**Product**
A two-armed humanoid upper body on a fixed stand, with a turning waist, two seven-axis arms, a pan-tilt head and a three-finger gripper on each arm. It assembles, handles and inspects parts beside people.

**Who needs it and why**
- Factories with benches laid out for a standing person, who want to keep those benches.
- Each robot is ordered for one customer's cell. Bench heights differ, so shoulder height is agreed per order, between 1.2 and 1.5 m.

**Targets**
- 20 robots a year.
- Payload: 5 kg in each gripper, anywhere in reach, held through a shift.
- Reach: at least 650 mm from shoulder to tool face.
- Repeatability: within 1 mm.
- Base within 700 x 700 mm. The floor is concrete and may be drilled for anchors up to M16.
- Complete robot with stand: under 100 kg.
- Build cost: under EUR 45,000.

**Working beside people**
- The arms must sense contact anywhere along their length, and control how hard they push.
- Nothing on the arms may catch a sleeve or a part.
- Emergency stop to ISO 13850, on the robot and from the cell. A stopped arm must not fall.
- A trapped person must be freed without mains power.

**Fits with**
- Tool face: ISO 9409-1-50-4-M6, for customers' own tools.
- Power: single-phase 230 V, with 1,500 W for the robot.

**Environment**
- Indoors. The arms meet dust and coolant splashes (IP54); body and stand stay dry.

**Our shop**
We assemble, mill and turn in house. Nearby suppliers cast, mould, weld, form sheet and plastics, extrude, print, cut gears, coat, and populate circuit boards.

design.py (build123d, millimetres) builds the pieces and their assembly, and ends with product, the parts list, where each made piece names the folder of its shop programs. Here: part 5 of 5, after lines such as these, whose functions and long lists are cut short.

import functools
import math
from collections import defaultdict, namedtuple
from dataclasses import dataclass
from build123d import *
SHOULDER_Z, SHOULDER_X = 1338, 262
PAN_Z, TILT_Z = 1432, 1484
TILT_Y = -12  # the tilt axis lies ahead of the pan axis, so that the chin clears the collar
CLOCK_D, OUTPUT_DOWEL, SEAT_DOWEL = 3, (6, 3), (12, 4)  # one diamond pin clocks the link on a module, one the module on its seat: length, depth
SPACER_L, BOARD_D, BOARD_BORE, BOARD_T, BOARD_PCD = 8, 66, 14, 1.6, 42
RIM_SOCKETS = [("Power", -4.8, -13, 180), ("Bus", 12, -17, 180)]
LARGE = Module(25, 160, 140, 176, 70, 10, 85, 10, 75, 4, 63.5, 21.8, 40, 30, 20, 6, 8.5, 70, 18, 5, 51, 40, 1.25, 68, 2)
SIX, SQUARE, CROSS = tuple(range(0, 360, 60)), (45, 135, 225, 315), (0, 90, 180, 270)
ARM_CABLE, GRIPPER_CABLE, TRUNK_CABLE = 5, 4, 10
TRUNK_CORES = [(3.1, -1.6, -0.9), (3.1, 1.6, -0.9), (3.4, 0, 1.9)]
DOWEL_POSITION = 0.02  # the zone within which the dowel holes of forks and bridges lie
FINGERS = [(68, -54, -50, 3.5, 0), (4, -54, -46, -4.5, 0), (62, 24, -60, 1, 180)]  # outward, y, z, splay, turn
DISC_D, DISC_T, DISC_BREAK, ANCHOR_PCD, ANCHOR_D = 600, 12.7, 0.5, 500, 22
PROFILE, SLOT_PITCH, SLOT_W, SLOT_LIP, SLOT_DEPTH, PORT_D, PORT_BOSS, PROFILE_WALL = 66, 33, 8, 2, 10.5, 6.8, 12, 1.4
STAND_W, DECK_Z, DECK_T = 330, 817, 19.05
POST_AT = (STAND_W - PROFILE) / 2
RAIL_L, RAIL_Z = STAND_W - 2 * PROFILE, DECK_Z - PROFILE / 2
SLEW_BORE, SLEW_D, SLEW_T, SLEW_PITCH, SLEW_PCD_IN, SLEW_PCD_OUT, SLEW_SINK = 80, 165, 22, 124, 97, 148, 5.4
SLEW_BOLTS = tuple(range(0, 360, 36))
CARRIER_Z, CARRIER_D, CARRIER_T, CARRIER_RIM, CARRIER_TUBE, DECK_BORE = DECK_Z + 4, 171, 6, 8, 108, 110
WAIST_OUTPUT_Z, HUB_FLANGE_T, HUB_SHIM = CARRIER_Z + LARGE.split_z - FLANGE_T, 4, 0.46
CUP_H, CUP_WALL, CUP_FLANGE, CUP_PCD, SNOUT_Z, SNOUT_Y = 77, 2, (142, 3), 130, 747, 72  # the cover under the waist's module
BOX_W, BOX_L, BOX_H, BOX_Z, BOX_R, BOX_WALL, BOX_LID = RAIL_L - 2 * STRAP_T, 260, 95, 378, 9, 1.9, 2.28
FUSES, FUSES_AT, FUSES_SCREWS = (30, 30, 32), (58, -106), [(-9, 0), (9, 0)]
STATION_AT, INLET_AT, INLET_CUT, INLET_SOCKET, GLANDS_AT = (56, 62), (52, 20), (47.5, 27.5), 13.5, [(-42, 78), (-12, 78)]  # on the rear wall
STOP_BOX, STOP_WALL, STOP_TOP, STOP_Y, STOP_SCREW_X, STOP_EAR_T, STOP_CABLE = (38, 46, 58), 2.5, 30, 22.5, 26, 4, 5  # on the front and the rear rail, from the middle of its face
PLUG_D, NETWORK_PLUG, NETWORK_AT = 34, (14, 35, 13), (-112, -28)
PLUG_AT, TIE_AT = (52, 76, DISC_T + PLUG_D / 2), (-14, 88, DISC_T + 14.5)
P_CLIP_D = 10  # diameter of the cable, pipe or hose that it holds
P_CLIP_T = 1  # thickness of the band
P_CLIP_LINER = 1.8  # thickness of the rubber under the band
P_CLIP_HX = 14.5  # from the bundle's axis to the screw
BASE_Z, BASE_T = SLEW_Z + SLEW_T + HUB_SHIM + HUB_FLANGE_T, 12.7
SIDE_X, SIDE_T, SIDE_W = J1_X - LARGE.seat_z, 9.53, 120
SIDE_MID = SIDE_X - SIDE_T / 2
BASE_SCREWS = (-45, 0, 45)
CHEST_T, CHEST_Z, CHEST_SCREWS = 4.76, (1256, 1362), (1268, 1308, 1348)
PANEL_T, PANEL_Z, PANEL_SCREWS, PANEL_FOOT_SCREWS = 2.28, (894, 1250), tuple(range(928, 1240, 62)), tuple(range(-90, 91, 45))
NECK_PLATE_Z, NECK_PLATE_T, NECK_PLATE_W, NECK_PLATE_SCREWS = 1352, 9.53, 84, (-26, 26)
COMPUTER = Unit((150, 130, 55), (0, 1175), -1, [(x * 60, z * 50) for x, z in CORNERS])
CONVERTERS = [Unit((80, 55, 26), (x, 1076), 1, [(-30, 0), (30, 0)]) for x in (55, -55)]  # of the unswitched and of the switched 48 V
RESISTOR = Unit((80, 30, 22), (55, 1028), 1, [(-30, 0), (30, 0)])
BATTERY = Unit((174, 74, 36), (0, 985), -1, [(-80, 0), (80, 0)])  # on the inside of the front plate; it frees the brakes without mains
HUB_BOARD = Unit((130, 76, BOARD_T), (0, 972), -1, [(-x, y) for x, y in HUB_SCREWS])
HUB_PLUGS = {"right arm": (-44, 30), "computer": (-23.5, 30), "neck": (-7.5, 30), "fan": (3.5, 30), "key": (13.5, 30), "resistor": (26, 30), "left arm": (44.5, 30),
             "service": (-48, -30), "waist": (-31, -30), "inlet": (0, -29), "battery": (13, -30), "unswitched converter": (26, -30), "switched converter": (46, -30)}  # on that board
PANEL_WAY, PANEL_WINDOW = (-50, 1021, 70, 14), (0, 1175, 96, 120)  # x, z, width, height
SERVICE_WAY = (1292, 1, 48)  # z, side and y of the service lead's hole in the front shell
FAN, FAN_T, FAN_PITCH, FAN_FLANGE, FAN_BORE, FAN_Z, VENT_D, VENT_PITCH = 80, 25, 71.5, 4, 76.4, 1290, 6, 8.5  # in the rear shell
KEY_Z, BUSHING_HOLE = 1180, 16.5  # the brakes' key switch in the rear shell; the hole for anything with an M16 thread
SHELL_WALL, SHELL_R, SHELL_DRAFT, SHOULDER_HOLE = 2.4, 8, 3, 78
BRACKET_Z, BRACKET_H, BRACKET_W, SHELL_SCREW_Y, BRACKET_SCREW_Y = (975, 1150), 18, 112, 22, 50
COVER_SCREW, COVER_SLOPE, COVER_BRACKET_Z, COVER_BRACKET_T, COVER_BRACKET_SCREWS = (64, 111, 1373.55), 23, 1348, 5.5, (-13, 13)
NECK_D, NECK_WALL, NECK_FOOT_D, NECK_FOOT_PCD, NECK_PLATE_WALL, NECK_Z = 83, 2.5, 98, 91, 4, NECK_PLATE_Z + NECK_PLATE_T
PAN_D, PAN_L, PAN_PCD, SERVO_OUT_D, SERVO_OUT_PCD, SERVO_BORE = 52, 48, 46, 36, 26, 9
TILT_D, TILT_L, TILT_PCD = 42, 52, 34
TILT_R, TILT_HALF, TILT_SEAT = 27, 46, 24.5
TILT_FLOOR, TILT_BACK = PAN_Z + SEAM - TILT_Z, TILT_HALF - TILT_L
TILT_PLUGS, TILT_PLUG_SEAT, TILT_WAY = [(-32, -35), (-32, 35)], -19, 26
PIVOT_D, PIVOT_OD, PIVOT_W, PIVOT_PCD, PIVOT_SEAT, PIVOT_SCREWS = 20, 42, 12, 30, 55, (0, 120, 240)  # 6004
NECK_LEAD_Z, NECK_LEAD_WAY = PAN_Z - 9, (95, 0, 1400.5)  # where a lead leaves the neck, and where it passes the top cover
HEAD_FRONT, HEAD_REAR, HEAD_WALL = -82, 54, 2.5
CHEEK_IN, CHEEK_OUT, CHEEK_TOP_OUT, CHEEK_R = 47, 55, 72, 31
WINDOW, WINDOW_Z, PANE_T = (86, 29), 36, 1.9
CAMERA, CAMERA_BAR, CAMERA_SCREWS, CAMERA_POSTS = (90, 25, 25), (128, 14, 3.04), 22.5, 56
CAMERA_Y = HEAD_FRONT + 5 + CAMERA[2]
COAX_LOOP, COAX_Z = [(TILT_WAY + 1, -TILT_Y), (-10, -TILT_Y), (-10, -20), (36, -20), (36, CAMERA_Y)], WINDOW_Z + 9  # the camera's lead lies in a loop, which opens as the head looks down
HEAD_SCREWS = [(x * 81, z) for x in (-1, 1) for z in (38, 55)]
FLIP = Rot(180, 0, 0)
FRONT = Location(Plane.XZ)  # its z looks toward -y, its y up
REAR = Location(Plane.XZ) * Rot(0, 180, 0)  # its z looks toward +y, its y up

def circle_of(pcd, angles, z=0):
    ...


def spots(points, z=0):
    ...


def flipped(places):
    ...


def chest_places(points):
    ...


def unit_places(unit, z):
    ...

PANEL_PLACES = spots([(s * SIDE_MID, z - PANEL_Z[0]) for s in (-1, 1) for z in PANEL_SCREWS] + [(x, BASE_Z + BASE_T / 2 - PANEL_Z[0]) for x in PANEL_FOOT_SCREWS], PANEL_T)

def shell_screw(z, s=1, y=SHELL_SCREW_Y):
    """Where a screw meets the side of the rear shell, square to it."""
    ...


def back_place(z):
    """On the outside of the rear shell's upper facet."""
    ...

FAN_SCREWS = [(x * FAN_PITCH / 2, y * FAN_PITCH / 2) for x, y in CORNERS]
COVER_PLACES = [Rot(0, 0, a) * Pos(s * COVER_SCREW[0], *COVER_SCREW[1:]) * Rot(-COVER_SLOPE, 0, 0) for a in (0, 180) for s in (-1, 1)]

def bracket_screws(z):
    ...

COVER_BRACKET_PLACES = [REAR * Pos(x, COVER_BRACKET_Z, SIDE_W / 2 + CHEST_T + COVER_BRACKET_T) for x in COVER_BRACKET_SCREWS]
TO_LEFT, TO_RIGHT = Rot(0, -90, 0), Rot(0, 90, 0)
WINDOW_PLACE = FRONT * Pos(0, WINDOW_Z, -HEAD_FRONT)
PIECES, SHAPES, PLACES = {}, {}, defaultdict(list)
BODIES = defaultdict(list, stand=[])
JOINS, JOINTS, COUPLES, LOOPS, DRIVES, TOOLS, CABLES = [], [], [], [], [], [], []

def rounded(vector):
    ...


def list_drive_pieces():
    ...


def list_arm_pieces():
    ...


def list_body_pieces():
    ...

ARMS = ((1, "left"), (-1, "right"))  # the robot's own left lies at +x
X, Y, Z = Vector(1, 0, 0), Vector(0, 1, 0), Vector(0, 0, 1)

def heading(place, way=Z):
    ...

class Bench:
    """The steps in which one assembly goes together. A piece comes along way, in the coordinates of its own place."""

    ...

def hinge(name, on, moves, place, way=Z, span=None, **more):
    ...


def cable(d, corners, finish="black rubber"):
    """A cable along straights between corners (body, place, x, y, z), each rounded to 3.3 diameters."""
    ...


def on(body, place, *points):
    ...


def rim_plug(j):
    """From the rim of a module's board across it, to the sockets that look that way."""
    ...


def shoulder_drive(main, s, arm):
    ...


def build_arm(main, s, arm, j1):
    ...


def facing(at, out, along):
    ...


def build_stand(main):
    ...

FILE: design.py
def build_torso(main):
    frame, base = Bench("torso"), Pos(0, 0, BASE_Z)
    frame.put("Torso base", base)
    frame.each("Side plate", [facing((s * (SIDE_X - SIDE_T), 0, SHOULDER_Z), (s, 0, 0), (0, s, 0)) for s in (-1, 1)], Y)
    frame.screws("sunk", 5, 25, flipped(spots([(x * SIDE_MID, y) for x in (-1, 1) for y in BASE_SCREWS])), base)
    main.group("torso frame", frame, base)
    main.body = "torso"
    main.screws("cap", 5, 30, circle_of(SLEW_PCD_IN, SLEW_BOLTS, BASE_T), base)

    panel, bench = REAR * Pos(0, PANEL_Z[0], SIDE_W / 2), Bench("torso")
    bench.put("Board plate", panel)
    for name, unit in (*(("Converter", unit) for unit in CONVERTERS), ("Braking resistor", RESISTOR)):
        bench.put(name, panel * Pos(unit.at[0], unit.at[1] - PANEL_Z[0], PANEL_T))
        bench.screws("cap", 4, 8, flipped(unit_places(unit, 0)), panel)
    bench.put("Computer", panel * Pos(COMPUTER.at[0], COMPUTER.at[1] - PANEL_Z[0], 0) * FLIP)
    bench.screws("cap", 4, 8, unit_places(COMPUTER, PANEL_T), panel)
    bench.each("Board standoff", [panel * p for p in flipped(unit_places(HUB_BOARD, 0))])
    bench.screws("cap", 3, 6, unit_places(HUB_BOARD, PANEL_T), panel)
    bench.put("Distribution board", panel * Pos(HUB_BOARD.at[0], HUB_BOARD.at[1] - PANEL_Z[0], -10) * Rot(0, 180, 0))
    bench.screws("cap", 3, 6, flipped(unit_places(HUB_BOARD, -10 - BOARD_T)), panel)
    main.group("electronics", bench, panel)
    main.screws("cap", 4, 10, PANEL_PLACES, panel)
    front, bench = FRONT * Pos(0, PANEL_Z[0], SIDE_W / 2), Bench("torso")
    bench.put("Front plate", front)
    bench.put("Release battery", front * Pos(BATTERY.at[0], BATTERY.at[1] - PANEL_Z[0], 0) * FLIP)
    bench.screws("cap", 4, 8, unit_places(BATTERY, PANEL_T), front)
    main.group("front panel", bench, front)
    main.screws("cap", 4, 10, PANEL_PLACES, front)

    for side in (REAR, FRONT):
        chest = side * Pos(0, CHEST_Z[0], SIDE_W / 2)
        main.put("Chest plate", chest)
        main.screws("cap", 4, 12, chest_places([(s * SIDE_MID, z) for s in (-1, 1) for z in CHEST_SCREWS]), chest)
        if side is REAR:
            main.put("Neck plate", Pos(0, 0, NECK_PLATE_Z))
        main.screws("cap", 4, 12, chest_places([(x, NECK_PLATE_Z + NECK_PLATE_T / 2) for x in NECK_PLATE_SCREWS]), chest)
    for turn in (Rot(0, 0, 0), Rot(0, 0, 180)):
        for s in (-1, 1):
            main.put("Cover bracket", turn * Pos(s * COVER_SCREW[0], 0, 0), Y)
            main.screws("cap", 3, 10, COVER_BRACKET_PLACES, turn * Pos(s * COVER_SCREW[0], 0, 0))
        for name, z in zip(("Lower", "Upper"), BRACKET_Z):
            main.put(f"{name} shell bracket", turn, X)
            main.screws("cap", 4, 12, bracket_screws(z), turn)

    neck, column = Pos(0, 0, NECK_Z), Bench("torso")
    column.put("Neck column", neck)
    pan = Pos(0, 0, PAN_Z - NECK_PLATE_WALL)
    DRIVES.append({"joint": "neck pan", "by": column.unit([("Pan actuator", pan, "torso"), ("Pan actuator output", pan, "neck")], -Z), "rated": 5, "peak": 10, "speed": 120})
    column.screws("sunk", 3, 10, circle_of(PAN_PCD, SQUARE, PAN_Z))
    main.group("neck column", column, neck)
    main.screws("cap", 3, 10, circle_of(NECK_FOOT_PCD, SQUARE, NECK_PLATE_WALL), neck)


def close_torso(main):
    main.put("Top cover", Location())
    main.screws("pan", 2.9, 9.5, [p * Pos(0, 0, 0.12) for p in COVER_PLACES])
    rear, fan, around = Bench("torso"), back_place(FAN_Z) * Pos(0, 0, -SHELL_WALL), Rot(0, 0, 180)
    rear.put("Rear shell", Location())
    rear.put("Fan", fan, -Z)
    rear.screws("button", 4, 35, spots(FAN_SCREWS, 0.1), back_place(FAN_Z))
    rear.each("Nut M4", [fan * p for p in flipped(spots(FAN_SCREWS, -FAN_T))], travel=20)
    rear.put("Brake key switch", back_place(KEY_Z) * Pos(0, 0, 0.1))
    rear.put("Gland nut", back_place(KEY_Z) * Pos(0, 0, -SHELL_WALL - 5), -Z, travel=40)
    main.group("rear shell", rear, Location(), Y)
    front = main.put("Front shell", around, Y)
    main.put("Cable bush", around * shell_screw(*SERVICE_WAY) * Pos(0, 0, 0.4) * FLIP, -Z, join=(front, "press"), travel=20)
    for turn in (Location(), around):
        for z in BRACKET_Z:
            for s in (-1, 1):
                place = turn * shell_screw(z, s)
                if max(place.position.X, place.position.Y) < 0 and z == BRACKET_Z[1]:
                    main.put("Service plug", place * Rot(0, 0, 0 if heading(place, Y)[2] < 0 else 180))
                    place *= Pos(0, 0, 1.5)
                main.screws("pan", 3.9, 13, [place])

def build_head(main):
    head, neck = Pos(0, TILT_Y, TILT_Z), Pos(0, 0, TILT_Z) * Rot(0, 0, 90)
    barrel = head * Rot(0, 0, 90)
    hinge("neck pan", "torso", "neck", neck, Z, (-90, 90))
    hinge("neck tilt", "neck", "head", head, X, (-30, 60))
    main.body = "neck"
    bench = Bench("neck")
    bench.put("Tilt housing", neck)
    bench.screws("cap", 3, 5, flipped(spots(TILT_PLUGS, TILT_PLUG_SEAT)), neck, travel=50)
    main.group("tilt housing", bench, neck)
    main.screws("cap", 3, 30, circle_of(SERVO_OUT_PCD, SQUARE, TILT_FLOOR + TILT_SEAT), neck, travel=90)
    servo, seat = barrel * REAR * Pos(0, 0, TILT_HALF), barrel * FRONT * Pos(0, 0, TILT_HALF - PIVOT_W)
    DRIVES.append({"joint": "neck tilt", "by": main.unit([("Tilt actuator", servo, "neck"), ("Tilt actuator output", servo, "head")]), "rated": 3.5, "peak": 10, "speed": 120})
    main.screws("cap", 3, 10, circle_of(TILT_PCD, SQUARE, 4 - TILT_BACK), barrel * FRONT, travel=55)
    outer, _ = main.unit([("Head bearing outer", seat, "neck"), ("Head bearing inner", seat, "head")])
    JOINS.append([outer, "Tilt housing-1", "press"])
    main.body, bench, camera = "head", Bench("head"), Bench("head")
    shell = bench.put("Head shell", head)
    bench.put("Window", head * WINDOW_PLACE * Pos(0, 0, -PANE_T), join=(shell, "glue"))
    bar = head * REAR * Pos(0, WINDOW_Z, CAMERA_Y)
    camera.put("Camera bar", bar)
    camera.put("Stereo camera", bar * Rot(0, 180, 0))
    camera.screws("cap", 3, 6, spots([(-CAMERA_SCREWS, 0), (CAMERA_SCREWS, 0)], CAMERA_BAR[2]), bar)
    bench.group("camera", camera, bar)
    bench.screws("pan", 2.9, 13, spots([(-CAMERA_POSTS, 0), (CAMERA_POSTS, 0)], CAMERA_BAR[2]), bar, travel=125)
    main.group("head", bench, head)
    main.screws("cap", 3, 12, circle_of(SERVO_OUT_PCD, SQUARE, CHEEK_IN + 7), head * TO_LEFT, travel=60)
    main.put("Head pivot", head * TO_RIGHT)
    main.screws("pan", 2.9, 9.5, circle_of(PIVOT_PCD, PIVOT_SCREWS, PIVOT_SEAT + 2.5), head * TO_RIGHT, travel=55)
    main.put("Head back", head, Y)
    main.screws("pan", 2.9, 9.5, spots(HEAD_SCREWS, HEAD_REAR + 2.5), head * REAR)


def lay_cables(main, waist, shoulders):
    world, box = Location(), Pos(0, 0, BOX_Z)
    stand, torso = functools.partial(on, "stand", world), functools.partial(on, "torso", world)
    (x1, z1), (x2, z2), wall = *GLANDS_AT, BOX_L / 2
    inside = functools.partial(on, "stand", box)
    over = lambda start, end, z: inside(start, (*start[:2], z), (*end[:2], z), end)
    # In the box: inlet to supply; supply to contactor, and that to the inrush limiter; limiter and supply to the fuses; fuses to the safety controller, and that to
    # the contactor's coils and to the station's socket. The black returns of trunk and safety controller meet the supply's on the fuse block's negative bar.
    cable(5, inside((44, wall - 24, 24), (44, 94, 30), (10, 97, 46), (2, 78, 46)))
    cable(5, over((24, 84, 36), (52, -21, 37), 78), "red rubber")
    cable(5, inside((72, -21, 37), (72, -21, 67), (-10, -62, 67), (-58, 120, 67), (-58, 120, 13)), "red rubber")
    cable(5, inside((-67, 120, 13), (-67, 120, 67), (-24, -72, 67), (50, -72, 67), (67, -95, 67), (67, -95, 19)), "red rubber")
    cable(3, over((16, 84, 36), (48, -95, 19), 74), "red rubber")
    cable(3, over((54, -95, 19), (50, 84, 42), 88), "red rubber")
    cable(5, over((-24, 84, 36), (60, -95, 19), 83))
    cable(3, over((68, -116, FUSES[2]), (63, 84, 42), 90))
    cable(2, over((-44, 84, 36), (-44, 120, 13), 50))  # the return of the limiter's timer
    cable(4, over((72, 84, 42), (62, -21, 37), 82), "yellow rubber")
    cable(4, inside((STATION_AT[0], 78, STATION_AT[1]), (STATION_AT[0], wall - 14, STATION_AT[1])), "yellow rubber")
    cable(5, inside((44, 10, 64), (10, 10, 70), (x1, 36, z1)), "yellow rubber")  # the stop circuit and the network join the trunk
    # The trunk: fuses, clips behind a rear post, branches to both stop buttons, the waist's cover, a branch to the waist's board. Its cores go on loose through
    # the waist's tube, and get their ferrules and plugs afterwards.
    x, y, snout = SLOT_PITCH / 2 - POST_AT - P_CLIP_HX, STAND_W / 2 + P_CLIP_T + P_CLIP_LINER + P_CLIP_D / 2, (0, DECK_BORE / 2 - 3, SNOUT_Z + 0.5)
    cable(TRUNK_CABLE, inside((*FUSES_AT, FUSES[2]), (*FUSES_AT, 84), (x1, -10, z1), (x1, wall + 26, z1), (x1 - 14, wall + 68, z1 - 18))
          + stand((x + 8, 208, 440), (x, y, 535), (x, y, 742), (-50, y, 742), (0, 125, 744.5), (0, 88, 744.5), (0, SNOUT_Y + 4, snout[2]), snout))
    cable(STOP_CABLE, stand((-70, y + 3, 742), (-30, STAND_W / 2 + STOP_Y, 738), (0, STAND_W / 2 + STOP_Y, 738), (0, STAND_W / 2 + STOP_Y, RAIL_Z + STOP_TOP - 47)), "yellow rubber")
    cable(STOP_CABLE, stand((-25, 149, 743), (-40, 110, 732), (-40, -150, 732), (0, -STAND_W / 2 - STOP_Y, 738), (0, -STAND_W / 2 - STOP_Y, RAIL_Z + STOP_TOP - 47)), "yellow rubber")
    cable(ARM_CABLE, stand(snout, (-4, 38, snout[2] + 1)) + rim_plug(waist))
    board_y, board_z, way_z = SIDE_W / 2 - 10 - BOARD_T - 6, HUB_BOARD.at[1], PANEL_WAY[1]
    plug = lambda name, aside=0: (HUB_PLUGS[name][0] + aside, board_y, board_z + HUB_PLUGS[name][1])
    for (d, dx, dy), finish, (end_x, _, end_z) in zip(TRUNK_CORES, ("red", "black", "white"), (plug("inlet", -4.8), plug("inlet", 4.8), plug("waist"))):
        cable(d, stand((dx, snout[1], snout[2] + dy), (dx, dy, snout[2] - 2.5 + dy), (dx, dy, 775))
              + torso((dx, dy, WAIST_OUTPUT_Z - 10), (dx, dy, 918), (end_x, board_y, 920), (end_x, board_y, end_z)), f"{finish} rubber")
    _, dx, dy = TRUNK_CORES[2]
    cable(2.4, torso((dx, dy, WAIST_OUTPUT_Z - 10), (dx, dy, 918), (-10, 10, 940), (-60, 16, 1000), (-50, 16, 1085), (-50, 16, 1118)), "white rubber")  # the network leaves that bunch for the computer
    for (s, arm), j in zip(ARMS, shoulders):
        x, y, z = plug(f"{arm} arm")
        cable(ARM_CABLE, torso((x, y, z), (x, y + 5, 1040), (s * 88, 20, 1090), (s * 88, 20, 1265), (s * 42, 44, 1300), (s * 42, 48, SHOULDER_Z + 6))
              + on("torso", j.fixed, (RIM_SOCKETS[1][1], 6, LARGE.board_z + 8)) + rim_plug(j)[1:])
    behind = {"unswitched converter": (62, (-55, 1096)), "switched converter": (74, (55, 1096)), "resistor": (50, (-55, 1040))}
    for name, (x, (to_x, to_z)) in behind.items():
        cable(3.5, torso(plug(name), (x, board_y - 8, way_z), (x, 108, way_z), (to_x, 108, to_z), (to_x, 82, to_z)))
    cable(3, torso(plug("fan"), (22, board_y - 4, way_z), (22, 102, way_z), (20, 106, 1130), (20, 116, FAN_Z - FAN / 2)))
    cable(3, torso(plug("key"), (34, board_y - 4, way_z), (34, 96, way_z), (0, 96, 1110), (0, 82, KEY_Z)) + on("torso", back_place(KEY_Z), (0, 0, -30)))
    cable(3, torso(plug("battery"), (30, 10, 932), (50, -31, 932), (50, -31, 956)))
    x, y, z = plug("computer")
    cable(4, torso((x, y, z), (x, y, 1060), (-14, 16, 1090), (-14, 16, 1118)))
    x, y, z = plug("neck")
    cable(3, torso((x, y, z), (x, y, 1050), (0, -6, 1085), (0, -6, 1330), (0, -12, 1370), (0, -12, PAN_Z - NECK_PLATE_WALL - PAN_L)))  # pan actuator
    for y, finish in ((-2.1, "red rubber"), (0, "white rubber"), (2.1, "black rubber")):  # tilt actuator: 24 V, the bus as a twisted pair, return
        cable(2, torso((-2.5, y, PAN_Z - NECK_PLATE_WALL - PAN_L + 2), (-2.5, y, PAN_Z - 20))
              + on("neck", world, (-2.5, y, PAN_Z + 14), (TILT_WAY - 1.5, y, PAN_Z + 14), (TILT_WAY - 1.5, y, TILT_Z - 1.5 * y), (15, TILT_Y, TILT_Z - 1.5 * y), (5, TILT_Y, TILT_Z - 1.5 * y)), finish)
    cable(3, torso((20, 10, 1118), (20, 10, 1095), (20, -14, 1095), (20, -14, 1330), (0, 0, 1365), (0, 0, PAN_Z - 20))
          + on("neck", world, (0, 0, PAN_Z + 11), (TILT_WAY + 1, 0, PAN_Z + 12), (TILT_WAY + 1, 0, TILT_Z + 22))
          + on("head", Pos(0, TILT_Y, TILT_Z), *((x, y, COAX_Z) for x, y in COAX_LOOP)))  # the camera's coax; its plug's shell clicks on once it is threaded
    # Outside: neck lead, service lead (for an outside 24 V, to free the brakes without mains), and the tied mains cord and network lead.
    cable(4, torso((32, 0, NECK_LEAD_Z), (46, 0, NECK_LEAD_Z + 1), (60, 0, NECK_LEAD_Z + 3), (80, 0, 1415), (95, 0, 1399), (SIDE_X - SIDE_T, 0, 1386)))
    (z, _, y), plug_z = SERVICE_WAY, DISC_T + NETWORK_PLUG[2] / 2
    cable(5, torso(plug("service"), (-70, 10, 960), (-78, -16, 1090), (-80, -22, 1222), (-135, -24, 1230), (-145, -y, z), (-188, -y, z), (-184, -28, 1240), (-182, -SHELL_SCREW_Y, BRACKET_Z[1] - 6)))
    cable(7, on("stand", box, (INLET_AT[0] + INLET_SOCKET, wall + 51, INLET_AT[1]), (INLET_AT[0] + INLET_SOCKET, wall + 84, INLET_AT[1]))
          + stand((108, 192, 290), (96, 186, 130), (86, 176, 50), (24, 92, 33), (-40, 84, 33), (-94, -20, 18), (-84, -62, 17), (-58, -10, 17), (-44, 88, 21), (30, 92, 23), PLUG_AT))
    cable(5, inside((44, 50, 64), (x2, 50, z2), (x2, wall + 56, z2))
          + stand((-108, 184, 310), (-102, 184, 130), (-88, 160, 44), (-40, 95, 29), (10, 95, 29), (50, 170, 30), (84, 170, 52), (58, 110, 42), (10, 81, 28), (-40, 81, 26), (-92, 40, 30), (NETWORK_AT[0], 0, plug_z), (*NETWORK_AT, plug_z)))
    main.body = "stand"
    main.put("Mains plug", facing(PLUG_AT, (0.8, -0.6, 0), Z), X, travel=60, join=("Base disc-1", "rests"))
    main.put("Network plug", Pos(*NETWORK_AT, DISC_T), travel=60, join=("Base disc-1", "rests"))
    main.put("Cable tie", facing(TIE_AT, X, Z), X, travel=60)


def build():
    list_drive_pieces()
    list_arm_pieces()
    list_body_pieces()
    main = Bench("stand")
    waist = build_stand(main)
    build_torso(main)
    shoulders = [shoulder_drive(main, s, arm) for s, arm in ARMS]
    close_torso(main)
    for (s, arm), j1 in zip(ARMS, shoulders):
        build_arm(main, s, arm, j1)
    build_head(main)
    lay_cables(main, waist, shoulders)
    return main.steps


def dowel_bands(name):
    """The reamed holes by which a fork's halves and its bridge go together."""
    holes = [h for h in SHAPES[name].holes if h.reamed and h.d > CLOCK_D]
    return {"general": "ISO 2768-mK", "features": [{"at": rounded(h.at - h.out * h.depth / 2), "size": "H7", "position": DOWEL_POSITION} for h in holes]}


def copies(name):
    return [place * SHAPES[name] for place in PLACES[name]]


def both_arms(pitch, lift, roll, bend, twist, wrist, tool, grip):
    move = {}
    for s, arm in ARMS:
        move |= {f"{arm} shoulder pitch": pitch, f"{arm} shoulder lift": -s * lift, f"{arm} upper arm roll": s * roll, f"{arm} elbow bend": s * bend,
                 f"{arm} forearm roll": s * twist, f"{arm} wrist bend": s * wrist, f"{arm} tool roll": s * tool}
        move |= {f"{arm} finger {k + 1}": grip for k in range(len(FINGERS))}
    return move


if __name__ == "__main__":
    order = build()
    assembly = Compound(children=[
        *copies("Gear housing 25"),  # Gear housing 25
        *copies("Clamp sleeve 25"),  # Clamp sleeve 25
        *copies("Torque hub 25"),  # Torque hub 25
        *copies("Output flange 25"),  # Output flange 25
        *copies("Motor housing 25"),  # Motor housing 25
        *copies("Motor shaft 25"),  # Motor shaft 25
        *copies("Rotor hub 25"),  # Rotor hub 25
        *copies("End shield 25"),  # End shield 25
        *copies("Cable tube 25"),  # Cable tube 25
        *copies("Circular spline 25"),  # Circular spline 25
        *copies("Flexspline 25"),  # Flexspline 25
        *copies("Wave generator 25"),  # Wave generator 25
        *copies("Stator 25"),  # Stator 25
        *copies("Rotor 25"),  # Rotor 25
        *copies("Brake body 25"),  # Brake body 25
        *copies("Brake disc 25"),  # Brake disc 25
        *copies("Output bearing 25 outer"),  # Output bearing 25 outer
        *copies("Output bearing 25 inner"),  # Output bearing 25 inner
        *copies("Output shim 25"),  # Output shim 25
        *copies("Cup shim 25"),  # Cup shim 25
        *copies("Hub shim 25"),  # Hub shim 25
        *copies("Bearing shim 25"),  # Bearing shim 25
        *copies("Inner ring shim 25"),  # Inner ring shim 25
        *copies("Lip seal 25"),  # Lip seal 25
        *copies("Reducer O-ring 25"),  # Reducer O-ring 25
        *copies("Strain gauges 25"),  # Strain gauges 25
        *copies("Gear housing 20"),  # Gear housing 20
        *copies("Clamp sleeve 20"),  # Clamp sleeve 20
        *copies("Torque hub 20"),  # Torque hub 20
        *copies("Output flange 20"),  # Output flange 20
        *copies("Motor housing 20"),  # Motor housing 20
        *copies("Motor shaft 20"),  # Motor shaft 20
        *copies("Rotor hub 20"),  # Rotor hub 20
        *copies("End shield 20"),  # End shield 20
        *copies("Cable tube 20"),  # Cable tube 20
        *copies("Circular spline 20"),  # Circular spline 20
        *copies("Flexspline 20"),  # Flexspline 20
        *copies("Wave generator 20"),  # Wave generator 20
        *copies("Stator 20"),  # Stator 20
        *copies("Rotor 20"),  # Rotor 20
        *copies("Brake body 20"),  # Brake body 20
        *copies("Brake disc 20"),  # Brake disc 20
        *copies("Output bearing 20 outer"),  # Output bearing 20 outer
        *copies("Output bearing 20 inner"),  # Output bearing 20 inner
        *copies("Output shim 20"),  # Output shim 20
        *copies("Cup shim 20"),  # Cup shim 20
        *copies("Hub shim 20"),  # Hub shim 20
        *copies("Bearing shim 20"),  # Bearing shim 20
        *copies("Inner ring shim 20"),  # Inner ring shim 20
        *copies("Lip seal 20"),  # Lip seal 20
        *copies("Reducer O-ring 20"),  # Reducer O-ring 20
        *copies("Strain gauges 20"),  # Strain gauges 20
        *copies("Gear housing 17"),  # Gear housing 17
        *copies("Clamp sleeve 17"),  # Clamp sleeve 17
        *copies("Torque hub 17"),  # Torque hub 17
        *copies("Output flange 17"),  # Output flange 17
        *copies("Motor housing 17"),  # Motor housing 17
        *copies("Motor shaft 17"),  # Motor shaft 17
        *copies("Rotor hub 17"),  # Rotor hub 17
        *copies("End shield 17"),  # End shield 17
        *copies("Cable tube 17"),  # Cable tube 17
        *copies("Circular spline 17"),  # Circular spline 17
        *copies("Flexspline 17"),  # Flexspline 17
        *copies("Wave generator 17"),  # Wave generator 17
        *copies("Stator 17"),  # Stator 17
        *copies("Rotor 17"),  # Rotor 17
        *copies("Brake body 17"),  # Brake body 17
        *copies("Brake disc 17"),  # Brake disc 17
        *copies("Output bearing 17 outer"),  # Output bearing 17 outer
        *copies("Output bearing 17 inner"),  # Output bearing 17 inner
        *copies("Output shim 17"),  # Output shim 17
        *copies("Cup shim 17"),  # Cup shim 17
        *copies("Hub shim 17"),  # Hub shim 17
        *copies("Bearing shim 17"),  # Bearing shim 17
        *copies("Inner ring shim 17"),  # Inner ring shim 17
        *copies("Lip seal 17"),  # Lip seal 17
        *copies("Reducer O-ring 17"),  # Reducer O-ring 17
        *copies("Strain gauges 17"),  # Strain gauges 17
        *copies("Drive board"),  # Drive board
        *copies("Bearing retainer"),  # Bearing retainer
        *copies("Motor bearing outer"),  # Motor bearing outer
        *copies("Motor bearing inner"),  # Motor bearing inner
        *copies("Tail bearing outer"),  # Tail bearing outer
        *copies("Tail bearing inner"),  # Tail bearing inner
        *copies("Steady bearing outer"),  # Steady bearing outer
        *copies("Steady bearing inner"),  # Steady bearing inner
        *copies("Wave washer"),  # Wave washer
        *copies("Brake pin"),  # Brake pin
        *copies("Dog point screw"),  # Dog point screw
        *copies("Motor encoder ring"),  # Motor encoder ring
        *copies("Output encoder ring"),  # Output encoder ring
        *copies("Encoder read head"),  # Encoder read head
        *copies("Power socket"),  # Power socket
        *copies("Bus socket"),  # Bus socket
        *copies("Cable bush"),  # Cable bush
        *copies("Lead sleeve"),  # Lead sleeve
        *copies("Board spacer"),  # Board spacer
        *copies("Shoulder coupling"),  # Shoulder coupling
        *copies("Shoulder housing"),  # Shoulder housing
        *copies("Wrist housing"),  # Wrist housing
        *copies("Upper arm front"),  # Upper arm front
        *copies("End fork front"),  # End fork front
        *copies("Forearm front left"),  # Forearm front left
        *copies("Forearm front right"),  # Forearm front right
        *copies("Upper arm rear"),  # Upper arm rear
        *copies("End fork rear"),  # End fork rear
        *copies("Forearm rear left"),  # Forearm rear left
        *copies("Forearm rear right"),  # Forearm rear right
        *copies("Elbow housing left"),  # Elbow housing left
        *copies("Shoulder cap left"),  # Shoulder cap left
        *copies("Elbow housing right"),  # Elbow housing right
        *copies("Shoulder cap right"),  # Shoulder cap right
        *copies("Shoulder idler hub"),  # Shoulder idler hub
        *copies("Cap O-ring 76"),  # Cap O-ring 76
        *copies("Shoulder barrel seal"),  # Shoulder barrel seal
        *copies("Elbow idler hub"),  # Elbow idler hub
        *copies("Cap O-ring 86"),  # Cap O-ring 86
        *copies("Elbow barrel seal"),  # Elbow barrel seal
        *copies("Wrist idler hub"),  # Wrist idler hub
        *copies("Wrist barrel seal"),  # Wrist barrel seal
        *copies("Upper arm roll seal"),  # Upper arm roll seal
        *copies("Forearm roll seal"),  # Forearm roll seal
        *copies("Elbow cap"),  # Elbow cap
        *copies("Wrist cap"),  # Wrist cap
        *copies("Upper arm bridge"),  # Upper arm bridge
        *copies("Forearm bridge"),  # Forearm bridge
        *copies("End housing"),  # End housing
        *copies("Tool flange"),  # Tool flange
        *copies("Tool ring"),  # Tool ring
        *copies("Gripper coupling"),  # Gripper coupling
        *copies("Ear bearing outer"),  # Ear bearing outer
        *copies("Ear bearing inner"),  # Ear bearing inner
        *copies("Gripper palm left"),  # Gripper palm left
        *copies("Gripper palm right"),  # Gripper palm right
        *copies("Finger drive"),  # Finger drive
        *copies("First phalanx"),  # First phalanx
        *copies("Middle phalanx"),  # Middle phalanx
        *copies("Fingertip"),  # Fingertip
        *copies("Outer finger link"),  # Outer finger link
        *copies("Fingertip link"),  # Fingertip link
        *copies("Finger pad"),  # Finger pad
        *copies("Base disc"),  # Base disc
        *copies("Foot plate"),  # Foot plate
        *copies("Post"),  # Post
        *copies("Rail"),  # Rail
        *copies("Joining plate"),  # Joining plate
        *copies("Deck"),  # Deck
        *copies("Waist spacer"),  # Waist spacer
        *copies("Waist ring"),  # Waist ring
        *copies("Waist carrier"),  # Waist carrier
        *copies("Waist cover"),  # Waist cover
        *copies("Stop housing"),  # Stop housing
        *copies("Waist hub"),  # Waist hub
        *copies("Waist shim"),  # Waist shim
        *copies("Box front"),  # Box front
        *copies("Box rear"),  # Box rear
        *copies("Box lid"),  # Box lid
        *copies("Box floor"),  # Box floor
        *copies("Box strap"),  # Box strap
        *copies("Box cleat"),  # Box cleat
        *copies("Torso base"),  # Torso base
        *copies("Side plate"),  # Side plate
        *copies("Chest plate"),  # Chest plate
        *copies("Board plate"),  # Board plate
        *copies("Front plate"),  # Front plate
        *copies("Neck plate"),  # Neck plate
        *copies("Distribution board"),  # Distribution board
        *copies("Front shell"),  # Front shell
        *copies("Rear shell"),  # Rear shell
        *copies("Top cover"),  # Top cover
        *copies("Lower shell bracket"),  # Lower shell bracket
        *copies("Upper shell bracket"),  # Upper shell bracket
        *copies("Cover bracket"),  # Cover bracket
        *copies("Neck column"),  # Neck column
        *copies("Tilt housing"),  # Tilt housing
        *copies("Head shell"),  # Head shell
        *copies("Head back"),  # Head back
        *copies("Head pivot"),  # Head pivot
        *copies("Window"),  # Window
        *copies("Camera bar"),  # Camera bar
        *copies("Slot nut"),  # Slot nut
        *copies("Gusset"),  # Gusset
        *copies("Washer M8"),  # Washer M8
        *copies("Waist bearing outer"),  # Waist bearing outer
        *copies("Waist bearing inner"),  # Waist bearing inner
        *copies("Box standoff"),  # Box standoff
        *copies("Board standoff"),  # Board standoff
        *copies("Power supply"),  # Power supply
        *copies("Safety contactor"),  # Safety contactor
        *copies("Inrush limiter"),  # Inrush limiter
        *copies("Fuse block"),  # Fuse block
        *copies("Safety controller"),  # Safety controller
        *copies("Station socket"),  # Station socket
        *copies("Brake key switch"),  # Brake key switch
        *copies("Toothed washer M4"),  # Toothed washer M4
        *copies("Earth lug M4"),  # Earth lug M4
        *copies("Toothed washer M6"),  # Toothed washer M6
        *copies("Earth lug M6"),  # Earth lug M6
        *copies("Earth stud"),  # Earth stud
        *copies("Fan"),  # Fan
        *copies("P-clip band"),  # P-clip band
        *copies("P-clip liner"),  # P-clip liner
        *copies("Washer M6"),  # Washer M6
        *copies("Mains connector"),  # Mains connector
        *copies("Network plug"),  # Network plug
        *copies("Computer"),  # Computer
        *copies("Converter"),  # Converter
        *copies("Braking resistor"),  # Braking resistor
        *copies("Release battery"),  # Release battery
        *copies("Stop button"),  # Stop button
        *copies("Stop contacts"),  # Stop contacts
        *copies("Mains inlet"),  # Mains inlet
        *copies("Cable gland"),  # Cable gland
        *copies("Gland nut"),  # Gland nut
        *copies("Nut M4"),  # Nut M4
        *copies("Mains plug"),  # Mains plug
        *copies("Cable tie"),  # Cable tie
        *copies("Service plug"),  # Service plug
        *copies("Pan actuator"),  # Pan actuator
        *copies("Pan actuator output"),  # Pan actuator output
        *copies("Tilt actuator"),  # Tilt actuator
        *copies("Tilt actuator output"),  # Tilt actuator output
        *copies("Head bearing outer"),  # Head bearing outer
        *copies("Head bearing inner"),  # Head bearing inner
        *copies("Stereo camera"),  # Stereo camera
        *copies("Countersunk screw M8x25"),  # Countersunk screw M8x25
        *copies("Screw M6x20"),  # Screw M6x20
        *copies("Button screw M6x12"),  # Button screw M6x12
        *copies("Button screw M4x8"),  # Button screw M4x8
        *copies("Button screw M4x12"),  # Button screw M4x12
        *copies("Button screw M4x16"),  # Button screw M4x16
        *copies("Screw M6x14"),  # Screw M6x14
        *copies("Button screw M6x10"),  # Button screw M6x10
        *copies("Screw M8x80"),  # Screw M8x80
        *copies("Countersunk screw M8x35"),  # Countersunk screw M8x35
        *copies("Countersunk screw M6x25"),  # Countersunk screw M6x25
        *copies("Screw M8x35"),  # Screw M8x35
        *copies("Countersunk screw M3x8"),  # Countersunk screw M3x8
        *copies("Screw M2.5x10"),  # Screw M2.5x10
        *copies("Screw M2.5x12"),  # Screw M2.5x12
        *copies("Screw M4x20"),  # Screw M4x20
        *copies("Countersunk screw M4x12"),  # Countersunk screw M4x12
        *copies("Diamond pin 3x6"),  # Diamond pin 3x6
        *copies("Screw M4x10"),  # Screw M4x10
        *copies("Screw M2.5x16"),  # Screw M2.5x16
        *copies("Diamond pin 3x12"),  # Diamond pin 3x12
        *copies("Screw M4x16"),  # Screw M4x16
        *copies("Screw M5x30"),  # Screw M5x30
        *copies("Countersunk screw M5x25"),  # Countersunk screw M5x25
        *copies("Screw M5x12"),  # Screw M5x12
        *copies("Screw M6x12"),  # Screw M6x12
        *copies("Screw M4x8"),  # Screw M4x8
        *copies("Screw M3x6"),  # Screw M3x6
        *copies("Screw M4x12"),  # Screw M4x12
        *copies("Screw M3x10"),  # Screw M3x10
        *copies("Countersunk screw M3x10"),  # Countersunk screw M3x10
        *copies("Tapping screw 2.9x9.5"),  # Tapping screw 2.9x9.5
        *copies("Button screw M4x35"),  # Button screw M4x35
        *copies("Tapping screw 3.9x13"),  # Tapping screw 3.9x13
        *copies("Countersunk screw M4x16"),  # Countersunk screw M4x16
        *copies("Screw M3x16"),  # Screw M3x16
        *copies("Dowel pin 6x12"),  # Dowel pin 6x12
        *copies("Dowel pin 4x10"),  # Dowel pin 4x10
        *copies("Diamond pin 6x12"),  # Diamond pin 6x12
        *copies("Screw M5x16"),  # Screw M5x16
        *copies("Screw M4x35"),  # Screw M4x35
        *copies("Screw M4x45"),  # Screw M4x45
        *copies("Screw M4x50"),  # Screw M4x50
        *copies("Set screw M4x5"),  # Set screw M4x5
        *copies("Button screw M3x5"),  # Button screw M3x5
        *copies("Screw M3x5"),  # Screw M3x5
        *copies("Screw M3x30"),  # Screw M3x30
        *copies("Tapping screw 2.9x13"),  # Tapping screw 2.9x13
        *copies("Screw M3x12"),  # Screw M3x12
    ])

    product = {
        "name": "Two-armed humanoid upper body on a stand",
        "yearly": 20,
        "pieces": PIECES,
        "bodies": dict(BODIES),
        "joins": JOINS,
        "tolerances": {name: dowel_bands(name) for name in PIECES if name.startswith(("Upper arm", "Forearm")) and "folder" in PIECES[name]},
        "joints": JOINTS,
        "loops": LOOPS,
        "couples": COUPLES,
        "drives": DRIVES,
        "tools": TOOLS,  # the payload comes on top of the gripper, at its fingertips
        # Mains 230 V 8 A: plug, cord, fused and switched inlet, power supply. Box and stand have earth leads; above the deck there is 48 V at most.
        # 48 V 30 A, switched: supply, safety contactor, inrush limiter, a 30 A fuse, two 4 mm2 cores of the trunk, distribution board; by a 10 A fuse, the waist's board.
        #   At each start the limiter charges the boards' capacitors through its resistor and then bridges it; the drives are enabled after that.
        #   From the distribution board one lead to each arm, fused at 12 A and chained from board to board J1 to J7. In it, and in the waist's branch,
        #   each pole has three cores of 0.5 mm2 and three contacts in every plug, good for 15 A together. Each drive board feeds its motor
        #   (three red leads, 13 A at most), holds its brake open at half duty (two blue leads), and reads its two encoder rings and its strain gauges.
        #   The braking resistor hangs on the distribution board's chopper, behind a 5 A slow fuse and its own thermal fuse.
        # 24 V 12 A, switched: one converter, on the switched 48 V; both neck actuators, and through the drive boards both grippers.
        # 48 V 5 A, unswitched: supply, a 5 A fuse, trunk, distribution board, the other converter and the battery's charging; by a 1 A fuse, the safety controller.
        # 24 V 9 A, unswitched: that converter; computer, fan, and the controller and encoders of each drive board, which so keep count through a stop.
        # 12 V 0.3 A: computer to stereo camera, on its coax, through the pan actuator's bore.
        # Bus: three CAN FD lines from the computer, each with 120 ohm at both ends: left arm, right arm, and waist to neck. The network runs by
        #   the safety controller and the trunk to the computer.
        # Stop: both contacts of each button, in series, and by the station socket those of the cell's own button and its start key, are wired to the safety controller.
        #   It calls for a halt, and after 0.3 s drops both coils of the contactor whatever the computer does. That takes the power from all 23 drives
        #   and lets the brakes close; only the start key brings it back.
        # Freeing: while it is held, the key switch on the back feeds all brakes with 24 V, unswitched, from the battery or from the service plug, past the boards' controllers. The battery feeds nothing but this line.
        #   From the same line, and without their controllers, the boards short their windings then, so that the arms sink slowly and can be pushed away.
        "cables": CABLES,
        "order": order,
        "show": [
            {"move": {**both_arms(14, 14, 80, 0, 0, 0, 0, -20), "neck tilt": 15, "neck pan": 0, "waist": 0}, "seconds": 1.4},
            {"move": {**both_arms(22, 12, 80, 62, 25, 15, 40, -32), "neck tilt": 35}, "seconds": 1.1},
            {"move": both_arms(34, 2, 72, 50, 35, 25, 70, 6), "seconds": 0.8},
            {"move": {**both_arms(52, 4, 72, 56, 35, 10, 70, 6), "waist": 70, "neck tilt": 10, "neck pan": 30}, "seconds": 1.4},
            {"move": {**both_arms(36, 14, 76, 52, 35, 25, 70, -32), "neck tilt": 35, "neck pan": 0}, "seconds": 0.9},
            {"move": {**both_arms(24, 14, 80, 50, 0, 0, 0, -10), "waist": 0, "neck tilt": 10}, "seconds": 1.1},
        ],
        "stands": False,  # it stands by itself as drawn, but works on four M16 floor anchors, which are the site's
        "mounted": ["Base disc-1"],
        "spec": {"grams": 82000, "size": [None, None, 1550], "volts": 230, "watts": 1500},
    }
